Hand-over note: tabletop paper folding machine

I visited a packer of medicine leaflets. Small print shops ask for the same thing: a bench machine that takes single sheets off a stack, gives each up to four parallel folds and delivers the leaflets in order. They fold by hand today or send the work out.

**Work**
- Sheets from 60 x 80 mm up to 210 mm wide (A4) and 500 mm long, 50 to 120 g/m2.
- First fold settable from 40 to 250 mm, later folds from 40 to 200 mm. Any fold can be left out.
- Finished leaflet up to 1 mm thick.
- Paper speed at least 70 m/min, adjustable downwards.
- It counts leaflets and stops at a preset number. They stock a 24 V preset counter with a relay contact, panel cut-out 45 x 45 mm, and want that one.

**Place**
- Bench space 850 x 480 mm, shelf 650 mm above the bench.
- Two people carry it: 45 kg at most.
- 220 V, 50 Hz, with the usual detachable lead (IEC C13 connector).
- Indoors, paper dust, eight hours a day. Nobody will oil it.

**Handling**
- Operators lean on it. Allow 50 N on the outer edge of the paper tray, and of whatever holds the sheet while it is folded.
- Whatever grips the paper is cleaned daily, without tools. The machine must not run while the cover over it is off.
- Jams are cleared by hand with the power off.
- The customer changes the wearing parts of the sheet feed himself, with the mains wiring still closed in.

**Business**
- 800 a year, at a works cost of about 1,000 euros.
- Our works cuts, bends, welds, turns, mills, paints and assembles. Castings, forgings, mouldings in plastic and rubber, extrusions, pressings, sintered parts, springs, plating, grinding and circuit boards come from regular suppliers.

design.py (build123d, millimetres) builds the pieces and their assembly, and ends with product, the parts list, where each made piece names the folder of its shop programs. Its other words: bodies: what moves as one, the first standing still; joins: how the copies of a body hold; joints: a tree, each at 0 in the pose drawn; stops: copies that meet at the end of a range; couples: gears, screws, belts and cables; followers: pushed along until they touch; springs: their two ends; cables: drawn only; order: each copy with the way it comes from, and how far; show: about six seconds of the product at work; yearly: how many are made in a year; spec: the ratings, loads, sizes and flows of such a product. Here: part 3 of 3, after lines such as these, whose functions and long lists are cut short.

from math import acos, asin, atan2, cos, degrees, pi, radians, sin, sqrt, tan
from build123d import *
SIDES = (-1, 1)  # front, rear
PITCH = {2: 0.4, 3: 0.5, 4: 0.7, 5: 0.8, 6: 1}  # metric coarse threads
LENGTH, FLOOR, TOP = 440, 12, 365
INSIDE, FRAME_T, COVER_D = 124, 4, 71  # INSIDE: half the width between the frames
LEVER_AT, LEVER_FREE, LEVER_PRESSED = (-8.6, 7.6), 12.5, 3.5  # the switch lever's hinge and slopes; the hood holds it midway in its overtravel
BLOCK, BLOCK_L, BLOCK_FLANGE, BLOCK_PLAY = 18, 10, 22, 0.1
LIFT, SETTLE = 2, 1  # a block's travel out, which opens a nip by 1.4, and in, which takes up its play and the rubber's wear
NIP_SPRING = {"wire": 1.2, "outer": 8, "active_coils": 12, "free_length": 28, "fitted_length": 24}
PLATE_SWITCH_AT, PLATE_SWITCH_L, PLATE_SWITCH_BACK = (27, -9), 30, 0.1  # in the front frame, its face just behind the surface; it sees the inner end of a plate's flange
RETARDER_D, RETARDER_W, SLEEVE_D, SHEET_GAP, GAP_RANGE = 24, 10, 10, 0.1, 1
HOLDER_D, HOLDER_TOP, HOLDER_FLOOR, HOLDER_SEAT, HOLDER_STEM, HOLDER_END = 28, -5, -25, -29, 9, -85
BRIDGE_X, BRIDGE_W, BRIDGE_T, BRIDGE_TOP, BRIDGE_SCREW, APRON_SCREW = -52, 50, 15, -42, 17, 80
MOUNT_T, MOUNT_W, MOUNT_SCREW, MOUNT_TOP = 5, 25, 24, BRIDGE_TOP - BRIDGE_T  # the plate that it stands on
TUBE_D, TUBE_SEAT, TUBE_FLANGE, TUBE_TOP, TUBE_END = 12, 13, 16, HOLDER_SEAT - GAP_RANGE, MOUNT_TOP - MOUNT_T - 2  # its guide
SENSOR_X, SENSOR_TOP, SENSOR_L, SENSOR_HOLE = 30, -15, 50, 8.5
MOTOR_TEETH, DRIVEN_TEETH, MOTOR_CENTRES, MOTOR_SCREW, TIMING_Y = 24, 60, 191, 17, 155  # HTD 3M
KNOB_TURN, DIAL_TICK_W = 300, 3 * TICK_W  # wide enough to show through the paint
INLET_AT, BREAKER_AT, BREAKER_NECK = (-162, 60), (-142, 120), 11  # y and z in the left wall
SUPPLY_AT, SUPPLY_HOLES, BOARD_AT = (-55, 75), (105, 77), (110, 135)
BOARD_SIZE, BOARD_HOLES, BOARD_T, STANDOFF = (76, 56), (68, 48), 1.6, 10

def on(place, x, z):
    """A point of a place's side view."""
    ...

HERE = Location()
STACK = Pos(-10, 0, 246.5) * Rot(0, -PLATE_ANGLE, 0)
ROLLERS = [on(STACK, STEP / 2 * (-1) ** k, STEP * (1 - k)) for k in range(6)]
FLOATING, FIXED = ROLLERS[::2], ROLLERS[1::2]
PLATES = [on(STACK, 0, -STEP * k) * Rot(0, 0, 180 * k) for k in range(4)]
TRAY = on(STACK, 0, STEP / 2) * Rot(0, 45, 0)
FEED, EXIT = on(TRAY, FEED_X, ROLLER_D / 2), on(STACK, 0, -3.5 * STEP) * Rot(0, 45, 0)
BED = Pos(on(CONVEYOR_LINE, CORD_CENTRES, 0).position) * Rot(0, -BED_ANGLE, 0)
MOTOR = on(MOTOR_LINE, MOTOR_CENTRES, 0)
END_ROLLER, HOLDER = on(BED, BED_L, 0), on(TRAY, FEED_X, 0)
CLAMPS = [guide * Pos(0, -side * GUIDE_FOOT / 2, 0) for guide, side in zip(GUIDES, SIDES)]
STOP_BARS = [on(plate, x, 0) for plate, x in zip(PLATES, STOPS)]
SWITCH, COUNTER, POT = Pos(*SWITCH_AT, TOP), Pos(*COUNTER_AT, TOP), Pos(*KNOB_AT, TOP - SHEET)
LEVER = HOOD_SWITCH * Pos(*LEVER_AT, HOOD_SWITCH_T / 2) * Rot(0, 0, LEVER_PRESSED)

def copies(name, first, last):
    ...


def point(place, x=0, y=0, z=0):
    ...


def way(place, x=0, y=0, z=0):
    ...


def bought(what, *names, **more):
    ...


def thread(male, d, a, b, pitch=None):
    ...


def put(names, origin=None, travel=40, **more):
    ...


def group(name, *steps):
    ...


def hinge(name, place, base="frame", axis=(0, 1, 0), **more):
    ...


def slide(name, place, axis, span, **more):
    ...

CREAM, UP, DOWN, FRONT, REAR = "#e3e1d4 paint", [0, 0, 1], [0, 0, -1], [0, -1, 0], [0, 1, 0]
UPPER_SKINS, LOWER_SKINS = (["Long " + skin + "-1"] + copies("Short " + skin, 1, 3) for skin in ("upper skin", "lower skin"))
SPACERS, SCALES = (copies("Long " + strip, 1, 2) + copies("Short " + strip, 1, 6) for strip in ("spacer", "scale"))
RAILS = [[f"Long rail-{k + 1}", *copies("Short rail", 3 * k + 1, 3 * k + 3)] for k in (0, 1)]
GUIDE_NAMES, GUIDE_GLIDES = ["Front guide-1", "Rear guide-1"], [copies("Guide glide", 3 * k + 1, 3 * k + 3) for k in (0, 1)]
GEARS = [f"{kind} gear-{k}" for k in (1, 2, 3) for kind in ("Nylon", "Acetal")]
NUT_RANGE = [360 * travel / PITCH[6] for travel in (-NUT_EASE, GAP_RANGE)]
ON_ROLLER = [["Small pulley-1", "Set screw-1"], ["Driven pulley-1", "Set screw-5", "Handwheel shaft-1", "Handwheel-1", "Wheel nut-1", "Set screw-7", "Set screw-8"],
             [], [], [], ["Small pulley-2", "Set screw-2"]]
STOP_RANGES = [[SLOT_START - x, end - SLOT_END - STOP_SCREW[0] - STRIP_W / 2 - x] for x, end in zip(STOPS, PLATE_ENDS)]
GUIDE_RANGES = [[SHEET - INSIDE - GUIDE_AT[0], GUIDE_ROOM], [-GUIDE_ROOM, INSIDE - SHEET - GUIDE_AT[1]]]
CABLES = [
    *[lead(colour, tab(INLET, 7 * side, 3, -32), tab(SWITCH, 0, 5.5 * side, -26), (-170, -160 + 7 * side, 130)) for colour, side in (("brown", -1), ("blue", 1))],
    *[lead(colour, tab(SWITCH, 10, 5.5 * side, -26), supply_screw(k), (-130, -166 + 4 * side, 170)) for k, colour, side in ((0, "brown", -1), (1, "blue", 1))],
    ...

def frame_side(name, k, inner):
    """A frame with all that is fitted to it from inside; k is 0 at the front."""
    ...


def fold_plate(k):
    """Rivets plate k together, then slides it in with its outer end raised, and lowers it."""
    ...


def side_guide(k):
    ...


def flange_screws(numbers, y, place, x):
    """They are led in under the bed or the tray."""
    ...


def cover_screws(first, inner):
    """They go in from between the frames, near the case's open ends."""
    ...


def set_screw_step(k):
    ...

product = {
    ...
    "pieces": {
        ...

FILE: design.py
        **bought("split snap-in cable grommet for a 12 mm hole, 4 mm panel", "Grommet", material="pa66", finish="black plastic", flexible=True),
        **bought("round drive belt 3 mm, endless, 250 long", "Round belt", material="polyurethane", finish="green plastic", flexible=True),
        **bought("timing belt round-tooth 3 mm, 9 wide, endless, 510 long, 170 teeth", "Timing belt", material="rubber", finish="black rubber", flexible=True),
        **bought("conveyor belt, PVC on fabric, 140 x 1.2, endless, 700 long", "Conveyor belt", material="PVC", finish="#0c3a22 rubber", flexible=True),

        **bought("timing pulley HTD 3M, 60 teeth, 9 mm belt, bore 10", "Driven pulley", material="aluminium 6061", finish="aluminium",
                 threads=[thread(False, 4, [5, 0, 3.75], [16.5, 0, 3.75])]),
        **bought("timing pulley HTD 3M, 24 teeth, 9 mm belt, bore 8", "Motor pulley", material="aluminium 6061", finish="aluminium",
                 threads=[thread(False, 4, [4, 0, 3.75], [8, 0, 3.75])]),
        **bought("brushed DC motor 60 x 95, 24 V, 40 W, 1700 rpm, 0.22 N m", "Motor", material="steel", finish="black paint", grams=1050,
                 threads=[thread(False, 4, [a * MOTOR_SCREW, b * MOTOR_SCREW, 0], [a * MOTOR_SCREW, b * MOTOR_SCREW, -8]) for a in SIDES for b in SIDES]),
        **bought("brushed DC motor 60 x 95, 24 V, 40 W, 1700 rpm, 0.22 N m", "Motor shaft", material="steel", finish="steel"),
        **bought("suppression choke 6.8 uH, 4 A, ferrite rod, axial, sleeved, 6 x 18", "Brush choke", material="copper, tinned", finish="black plastic", grams=2),
        **bought("ceramic disc capacitor 4.7 nF, 100 V, 7 x 2.5, pitch 5", "Brush capacitor", material="copper, tinned", finish="#c8782a plastic", grams=0.3),
        **bought("enclosed power supply 24 V 108 W, 4.5 A, 129 x 97 x 30", "Supply", material="aluminium", finish="aluminium", grams=340,
                 threads=[thread(False, 3, [a * SUPPLY_HOLES[0] / 2, b * SUPPLY_HOLES[1] / 2, 0], [a * SUPPLY_HOLES[0] / 2, b * SUPPLY_HOLES[1] / 2, 2.6]) for a in SIDES for b in SIDES]),
        **bought("IEC appliance inlet C14, 10 A, with fuse, snap-in, 1.5 mm panel", "Inlet", material="pa6", finish="black plastic", grams=18),  # fuse: 5 x 20, T 2 A
        **bought("illuminated rocker switch 31 x 25, 2-pole, 16 A, 230 V", "Switch", material="pa66", finish="black plastic", grams=11),
        **bought("illuminated rocker switch 31 x 25, 2-pole, 16 A, 230 V", "Rocker", material="pc", finish="red plastic"),
        **bought("thermal circuit breaker 2 A, 32 V DC, push to reset, neck M11 x 1", "Breaker", material="bakelite", finish="black plastic", grams=17,
                 threads=[thread(True, BREAKER_NECK, [0, 0, 0], [0, 0, 9], 1)]),
        **bought("panel nut M11 x 1", "Breaker nut", material="brass", finish="nickel", threads=[thread(False, BREAKER_NECK, [0, 0, 0], [0, 0, 2.5], 1)]),
        **bought("snap-action limit switch with lever, 20 x 10 x 6.4, 5 A", "Hood switch", material="pbt", finish="black plastic", grams=1.6),
        **bought("snap-action limit switch with lever, 20 x 10 x 6.4, 5 A", "Switch lever", material="stainless steel 301", finish="stainless steel"),
        **bought("panel potentiometer 16 mm, 100k linear, 6 mm D shaft", "Potentiometer", material="zinc steel", finish="zinc steel", grams=7,
                 threads=[thread(True, 7, [0, 0, 1], [0, 0, 7], 0.75)]),
        **bought("panel potentiometer 16 mm, 100k linear, 6 mm D shaft", "Potentiometer shaft", material="aluminium", finish="aluminium"),
        **bought("panel nut M7 x 0.75", "Potentiometer nut", material="brass", finish="nickel", threads=[thread(False, 7, [0, 0, 0], [0, 0, 2], 0.75)]),
        **bought("control knob for shaft 6 mm D, 20 x 22, skirt 26, grey", "Knob", material="abs", finish="#8e9296 plastic"),
        **bought("preset counter 48 x 48, four digits, 24 V, relay output", "Counter", material="abs", finish="#d9d2c2 plastic", grams=130),
        **bought("preset counter 48 x 48, four digits, 24 V, relay output", "Counter display", material="acrylic", finish="#7a1c24 plastic, lit"),
        **bought("preset counter 48 x 48, four digits, 24 V, relay output", "Counter lid", material="pc", finish="clear"),
        **bought("panel mounting clip for 48 x 48 instruments", "Counter clip", material="abs", finish="white plastic"),
        **bought("diffuse photoelectric sensor M8 x 50, 24 V, range 30 mm", "Sensor", material="brass", finish="nickel", grams=15,
                 threads=[thread(True, 8, [0, 0, SENSOR_TOP], [0, 0, SENSOR_TOP - SENSOR_L], 1)]),
        **bought("inductive proximity switch M8 x 30, flush, range 2 mm, 10 to 30 V, PNP, normally open, drop 2 V", "Plate switch", material="brass", finish="nickel", grams=15,
                 threads=[thread(True, 8, [0, 0, 0], [0, 0, PLATE_SWITCH_L], 1)]),

        **bought("brass standoff M3 x 10, male-female", "Standoff", material="brass", finish="brass",
                 threads=[thread(True, 3, [0, 0, 0], [0, 0, -6]), thread(False, 3, [0, 0, STANDOFF], [0, 0, STANDOFF - 6])]),
        **bought("crimp ring terminal M4, uninsulated", "Earth terminal", material="copper, tinned", finish="tin"),
    },
    "bodies": {
        "frame": ["Rear frame-1"],
        **{f"roller {k + 1}": [f"Roller core-{k + 1}", f"Roller cover-{k + 1}", GEARS[k], f"Gear circlip-{k + 1}", *ON_ROLLER[k]] for k in range(6)},
        **{f"lift {2 * k + 1}": [f"Bearing block-{k + 1}", f"Bearing block-{k + 4}"] for k in range(3)},
        "motor": ["Motor shaft-1", "Motor pulley-1", "Set screw-6"],
        "feed": ["Feed shaft-1", *copies("Feed clip", 1, 4), "Large pulley-1", "Set screw-3"],
        "feed wheel": ["Feed hub-1", "Feed tyre-1", "Feed clutch-1"],
        "conveyor": ["Drive roller-1", "Large pulley-2", "Set screw-4"],
        "end roller": ["End roller-1", *copies("End bush", 1, 2)],
        "retarder": ["Retarder holder-1", "Retarder-1", "Retarder sleeve-1", "Retarder washer-1", "Retarder screw-1", "Keeper pin-1"],
        "gap nut": ["Gap nut-1"],
        **{f"stop {k}": [f"Stop bar-{k}", f"Stop shoe-{k}", f"Clamp strip-{k}", *[c for name in ("Stop nut", "Stop washer", "Stop screw") for c in copies(name, 2 * k - 1, 2 * k)]] for k in (1, 2, 3, 4)},
        **{f"guide {k}": [GUIDE_NAMES[k - 1], f"Guide clamp-{k}", f"Guide screw-{k}", *GUIDE_GLIDES[k - 1]] for k in (1, 2)},
        "hood": ["Hood-1"],
        "hood switch": ["Switch lever-1"],
        "counter lid": ["Counter lid-1"],
        "rocker": ["Rocker-1"],
        "knob": ["Knob-1", "Potentiometer shaft-1"],
    },
    "joins": [
        *[[f"Cover lug-{k}", "Front cover-1" if k < 5 else "Rear cover-1", "weld"] for k in range(1, 9)],  # fillet welds
        *[[f"Guide clamp-{k + 1}", GUIDE_NAMES[k], "weld"] for k in range(2)],  # TIG, along the clamp's back
        *[[f"Brush {part}-{k}", "Motor-1", "solder"] for part in ("choke", "capacitor") for k in (1, 2)],  # lead-free; the can is bared under each capacitor's leg
        ["Earth stud-1", "Front cover-1", "press"],  # self-clinching
        *[[f"Bush-{k}", "Front frame-1" if k < 6 else "Rear frame-1", "press"] for k in range(1, 11)],
        *[[f"End bush-{k}", "End roller-1", "press"] for k in (1, 2)],
        *[[f"Feed clip-{k}", "Feed shaft-1", "snap"] for k in range(1, 5)],
        *[[f"Roller cover-{k}", f"Roller core-{k}", "overmould"] for k in range(1, 7)],
        *[[f"Gear circlip-{k}", f"Roller core-{k}", "snap"] for k in range(1, 7)],
        *[[f"Axle circlip-{k}", "End axle-1", "snap"] for k in (1, 2)],
        *[[scale, UPPER_SKINS[k // 2], "glue"] for k, scale in enumerate(SCALES)],
        *[[f"Tray scale-{k}", "Tray-1", "glue"] for k in (1, 2)],
        *[[glide, on_piece, "glue"] for k, guide in enumerate(GUIDE_NAMES)  # self-adhesive, acrylic
          for glide, on_piece in zip(GUIDE_GLIDES[k], (guide, guide, f"Guide clamp-{k + 1}"))],
        *[[skin, rail, "rests"] for rails in RAILS for skin, rail in zip(LOWER_SKINS, rails)],
        *[[f"Grommet-{k}", "Front frame-1", "snap"] for k in (1, 2)],
        ["Feed tyre-1", "Feed hub-1", "overmould"], ["Retarder-1", "Retarder sleeve-1", "overmould"],
        ["Feed clutch-1", "Feed hub-1", "press"], ["Retarder guide-1", "Retarder plate-1", "press"],
        ["Keeper pin-1", "Retarder holder-1", "press"], ["Knob-1", "Potentiometer shaft-1", "press"],
        ["Switch-1", "Front cover-1", "snap"], ["Inlet-1", "Front cover-1", "snap"], ["Counter clip-1", "Counter-1", "clamp"],
    ],
    # The fold plates lift out, the nip nuts are set at the works, and so are motor and end axle in their slots; here they stand fixed
    "joints": [
        hinge("motor", MOTOR),
        *[slide(f"lift {k + 1}", ROLLERS[k], way(STACK, 1), [0, LIFT]) for k in (0, 2, 4)],
        *[hinge(f"roller {k + 1}", ROLLERS[k], "frame" if k % 2 else f"lift {k + 1}") for k in range(6)],
        hinge("feed", FEED), hinge("conveyor", BED), hinge("end roller", END_ROLLER),
        hinge("feed wheel", FEED, "feed", holds_by=["Feed clutch-1", "Feed shaft-1"]),  # free only in the paper's direction
        slide("retarder", on(HOLDER, 0, BRIDGE_TOP), way(TRAY, z=1), [-GAP_RANGE, SHEET_GAP]),
        hinge("gap nut", on(HOLDER, 0, TUBE_END), "retarder", way(TRAY, z=1), type="screw", pitch=PITCH[6],
              range=NUT_RANGE, holds_by=["Gap nut-1", "Retarder guide-1"]),
        # A stop or a guide slides once its thumb screws are eased, which have no joints of their own
        *[slide(f"stop {k + 1}", STOP_BARS[k], way(PLATES[k], 1), STOP_RANGES[k], holds_by=[f"Clamp strip-{k + 1}", UPPER_SKINS[k]]) for k in range(4)],
        *[slide(f"guide {k + 1}", CLAMPS[k], REAR, GUIDE_RANGES[k], holds_by=[f"Guide screw-{k + 1}", "Tray-1"]) for k in range(2)],
        slide("hood", on(HERE, 0, TOP), UP, [0, 90], loose=True),
        hinge("hood switch", LEVER, axis=FRONT, range=[0, LEVER_FREE - LEVER_PRESSED]),
        slide("counter lid", COUNTER, UP, [0, 20], loose=True),
        hinge("rocker", on(SWITCH, 0, 1.1), range=[0, 16]),
        hinge("knob", POT, axis=DOWN, range=[-KNOB_TURN, 0]),
    ],
    "stops": [
        *[{"joint": f"lift {2 * k + 1}", "at": 0, "between": [f"Roller cover-{2 * k + 1}", f"Roller cover-{2 * k + 2}"]} for k in range(3)],
        *[{"joint": f"lift {2 * k + 1}", "at": LIFT, "between": [f"Bearing block-{k + 1}", "Front frame-1"]} for k in range(3)],
        *[{"joint": f"stop {k + 1}", "at": STOP_RANGES[k][0], "between": [f"Stop bar-{k + 1}", UPPER_SKINS[k]]} for k in range(4)],
        *[{"joint": f"stop {k + 1}", "at": STOP_RANGES[k][1], "between": [f"Stop nut-{2 * k + 1}", LOWER_SKINS[k]]} for k in range(4)],
        {"joint": "guide 1", "at": GUIDE_RANGES[0][0], "between": ["Front guide-1", "Front frame-1"]},
        {"joint": "guide 1", "at": GUIDE_RANGES[0][1], "between": GUIDE_NAMES},
        {"joint": "guide 2", "at": GUIDE_RANGES[1][0], "between": GUIDE_NAMES},
        {"joint": "guide 2", "at": GUIDE_RANGES[1][1], "between": ["Rear guide-1", "Rear frame-1"]},
        {"joint": "retarder", "at": -GAP_RANGE, "between": ["Retarder holder-1", "Retarder guide-1"]},
        {"joint": "retarder", "at": SHEET_GAP, "between": ["Retarder-1", "Feed tyre-1"]},
        {"joint": "gap nut", "at": NUT_RANGE[0], "between": ["Gap nut-1", "Keeper pin-1"]},
    ],
    "couples": [
        {"follows": "roller 2", "drive": "motor", "between": ["Driven pulley-1", "Motor pulley-1"], "belt": "Timing belt-1"},
        *[{"follows": f"roller {a}", "drive": f"roller {b}", "ratio": -1, "between": [GEARS[a - 1], GEARS[b - 1]]} for a, b in ((1, 2), (3, 2), (4, 3), (5, 4), (6, 5))],
        {"follows": "feed", "drive": "roller 1", "between": ["Large pulley-1", "Small pulley-1"], "belt": "Round belt-1"},
        {"follows": "conveyor", "drive": "roller 6", "between": ["Large pulley-2", "Small pulley-2"], "belt": "Round belt-2"},
        {"follows": "end roller", "drive": "conveyor", "between": ["End roller-1", "Drive roller-1"], "belt": "Conveyor belt-1"},
    ],
    "followers": [{"joint": "retarder", "between": ["Gap nut-1", "Retarder guide-1"], "toward": 1},
                  {"joint": "hood switch", "between": ["Switch lever-1", "Hood-1"], "toward": 1}],
    "springs": [
        *[{"copy": f"Nip spring-{3 * j + k + 1}",
           "from": ["frame", point(FLOATING[k], BLOCK / 2 + NIP_SPRING["fitted_length"], side * (INSIDE + FRAME_T / 2))],
           "to": [f"lift {2 * k + 1}", point(FLOATING[k], BLOCK / 2, side * (INSIDE + FRAME_T / 2))]} for j, side in enumerate(SIDES) for k in range(3)],
        {"copy": "Gap spring-1", "from": ["frame", point(HOLDER, z=MOUNT_TOP)], "to": ["retarder", point(HOLDER, z=HOLDER_SEAT)]},
    ],
    "order": [
        *frame_side("Rear frame-1", 1, FRONT),
        put(copies("Base bar", 1, 2) + copies("Tie rod", 1, 2), FRONT), put(copies("Frame screw", 7, 10), REAR),
        group("motor", put(["Motor-1", "Motor shaft-1"]), put(copies("Brush capacitor", 1, 2), FRONT), put(copies("Brush choke", 1, 2), FRONT)),
        put("@motor", FRONT), put(copies("Motor screw", 1, 4), REAR),
        group("sensor", put("Sensor bracket-1"), put("Sensor-1", way(EXIT, z=-1), 60), put("Sensor nut-1", way(EXIT, z=1)), put("Sensor nut-2", way(EXIT, z=-1))),
        put("@sensor", FRONT), put(copies("Bracket screw", 1, 2), FRONT),
        group("bridge", put("Bridge-1"), put("Apron-1", way(TRAY, -1)), put(copies("Apron screw", 1, 2), way(TRAY, -1))),
        put("@bridge", FRONT, 260), put(copies("Frame screw", 11, 12), REAR),
        # The rubber of rollers, retarder and feed wheel is moulded on, not pushed on
        *[step for k in range(1, 7) for step in (group(f"roller {k}", put(f"Roller core-{k}"), put(f"Roller cover-{k}", FRONT, 280)), put(f"@roller {k}", FRONT, 320))],
        group("end roller", put("End roller-1"), put("End bush-1", FRONT), put("End bush-2", REAR), put("End axle-1", FRONT, 220),
              put("Axle circlip-1", FRONT, 50), put("Axle circlip-2", REAR, 50)),
        group("bed", put("Bed-1"), put("@end roller", way(BED, 1)), put("Axle washer-1", FRONT), put("Axle washer-2", REAR), put("Axle screw-1", FRONT), put("Axle screw-2", REAR)),
        put("@bed", FRONT, 260), flange_screws((2, 4), -1, BED, 1),
        put("Conveyor belt-1", in_place="threaded"), put("Drive roller-1", FRONT, 320),  # the belt is endless, and is slipped over the bed's flange
        group("front side", *frame_side("Front frame-1", 0, REAR), put(copies("Grommet", 1, 2), FRONT), put("Supply-1", FRONT), put(copies("Supply screw", 1, 4), REAR),
              put(["Hood switch-1", "Switch lever-1"], REAR), put(copies("Switch screw", 1, 2), REAR),
              put(copies("Plate switch", 1, 4), FRONT), put(copies("Switch nut", 1, 4), FRONT)),
        put("@front side", FRONT), put(copies("Frame screw", 1, 6), FRONT), flange_screws((1, 3), 1, BED, 1),
        put(copies("Foot", 1, 4), DOWN), put(copies("Foot screw", 1, 4), DOWN),
        # The two wearing parts go into the closed frame, and come out the same way
        group("retarder", put("Retarder sleeve-1"), put("Retarder-1", FRONT)),
        group("holder", put("Retarder holder-1"), put("@retarder", FRONT), put("Retarder washer-1", FRONT), put("Retarder screw-1", FRONT)),
        group("separator", put("Retarder plate-1"), put("Retarder guide-1", way(TRAY, z=-1)), put("Gap spring-1", way(TRAY, z=1)), put("@holder", way(TRAY, z=1), 60),
              put("Gap nut-1", way(TRAY, z=-1)), put("Keeper pin-1", FRONT)),
        put("@separator", way(TRAY, z=-1), 65), put(copies("Plate screw", 1, 2), way(TRAY, z=-1)),
        group("feed wheel", put("Feed hub-1"), put("Feed tyre-1", FRONT), put("Feed clutch-1", FRONT)),
        put("@feed wheel", UP, 80), put("Feed shaft-1", REAR, 320), put(copies("Feed clip", 1, 4), way(TRAY, z=1)),
        *[put(name, REAR) for name in GEARS], put(copies("Gear circlip", 1, 6), REAR),
        put(["Driven pulley-1", "Motor pulley-1"], REAR), set_screw_step(5), set_screw_step(6),
        put("Timing belt-1", in_place="wound"),  # it is endless, and is slipped over the flanges with the motor slid in
        put(copies("Small pulley", 1, 2), REAR), set_screw_step(1), set_screw_step(2), put(copies("Large pulley", 1, 2), REAR), set_screw_step(3), set_screw_step(4),
        put(copies("Round belt", 1, 2), in_place="wound"),  # they are endless, and are rolled on over the rims
        put("Handwheel shaft-1", FRONT), set_screw_step(7),
        put(copies("Standoff", 1, 4), FRONT), put("Speed board-1", FRONT), put(copies("Board screw", 1, 4), FRONT),
        *[put(copies(name, 1, 3), FRONT) for name in ("Earth terminal", "Earth washer", "Earth screw")],
        group("rear cover", put("Rear cover-1"), put(copies("Cover lug", 5, 8), FRONT)), put("@rear cover", REAR, 80), *cover_screws(5, FRONT),
        group("front cover", put("Front cover-1"), put(copies("Cover lug", 1, 4), REAR),
              put("Earth stud-1", DOWN), *[put(name, UP) for name in ("Earth terminal-4", "Earth washer-4", "Earth nut-1")],
              put(["Switch-1", "Rocker-1"], UP), put("Inlet-1", [-1, 0, 0]), put("Breaker-1", [1, 0, 0]), put("Breaker nut-1", [-1, 0, 0]),
              put(["Potentiometer-1", "Potentiometer shaft-1"], DOWN), put("Potentiometer nut-1", UP), put("Knob-1", UP),
              put(["Counter-1", "Counter display-1", "Counter lid-1"], UP, 90), put("Counter clip-1", DOWN, 90)),
        put("@front cover", FRONT, 110), *cover_screws(1, REAR),
        group("handwheel", put("Handwheel-1"), put("Wheel nut-1", REAR), set_screw_step(8)), put("@handwheel", FRONT),
        *[step for k in (3, 2, 1, 0) for step in fold_plate(k)],
        group("tray", put("Tray-1"), put(copies("Tray scale", 1, 2), way(TRAY, z=1)), *side_guide(0), *side_guide(1)), put("@tray", way(TRAY, -1), 180),
        flange_screws((5, 7), 1, TRAY, -1), flange_screws((6, 8), -1, TRAY, -1),
        put("Hood-1", UP, 100),
    ],
    "cables": CABLES,
    "spec": {"volts": 220, "watts": 50, "size": [None, 430, 580],
             "work": [{"drive": "motor", "by": "motor", "out": "roller 2", "newtons": 350, "rated": 220}],
             "loads": [{"on": "Tray-1", "newtons": 15, "way": DOWN}]},
    "show": [
        {"move": {"stop 1": 150, "guide 1": -35, "guide 2": 45}, "seconds": 1.5},
        {"move": {"rocker": 16, "knob": -90}, "seconds": 0.5},
        {"light": True, "seconds": 0.3},
        {"move": {"motor": 3600}, "seconds": 4, "steady": True},
    ],
}
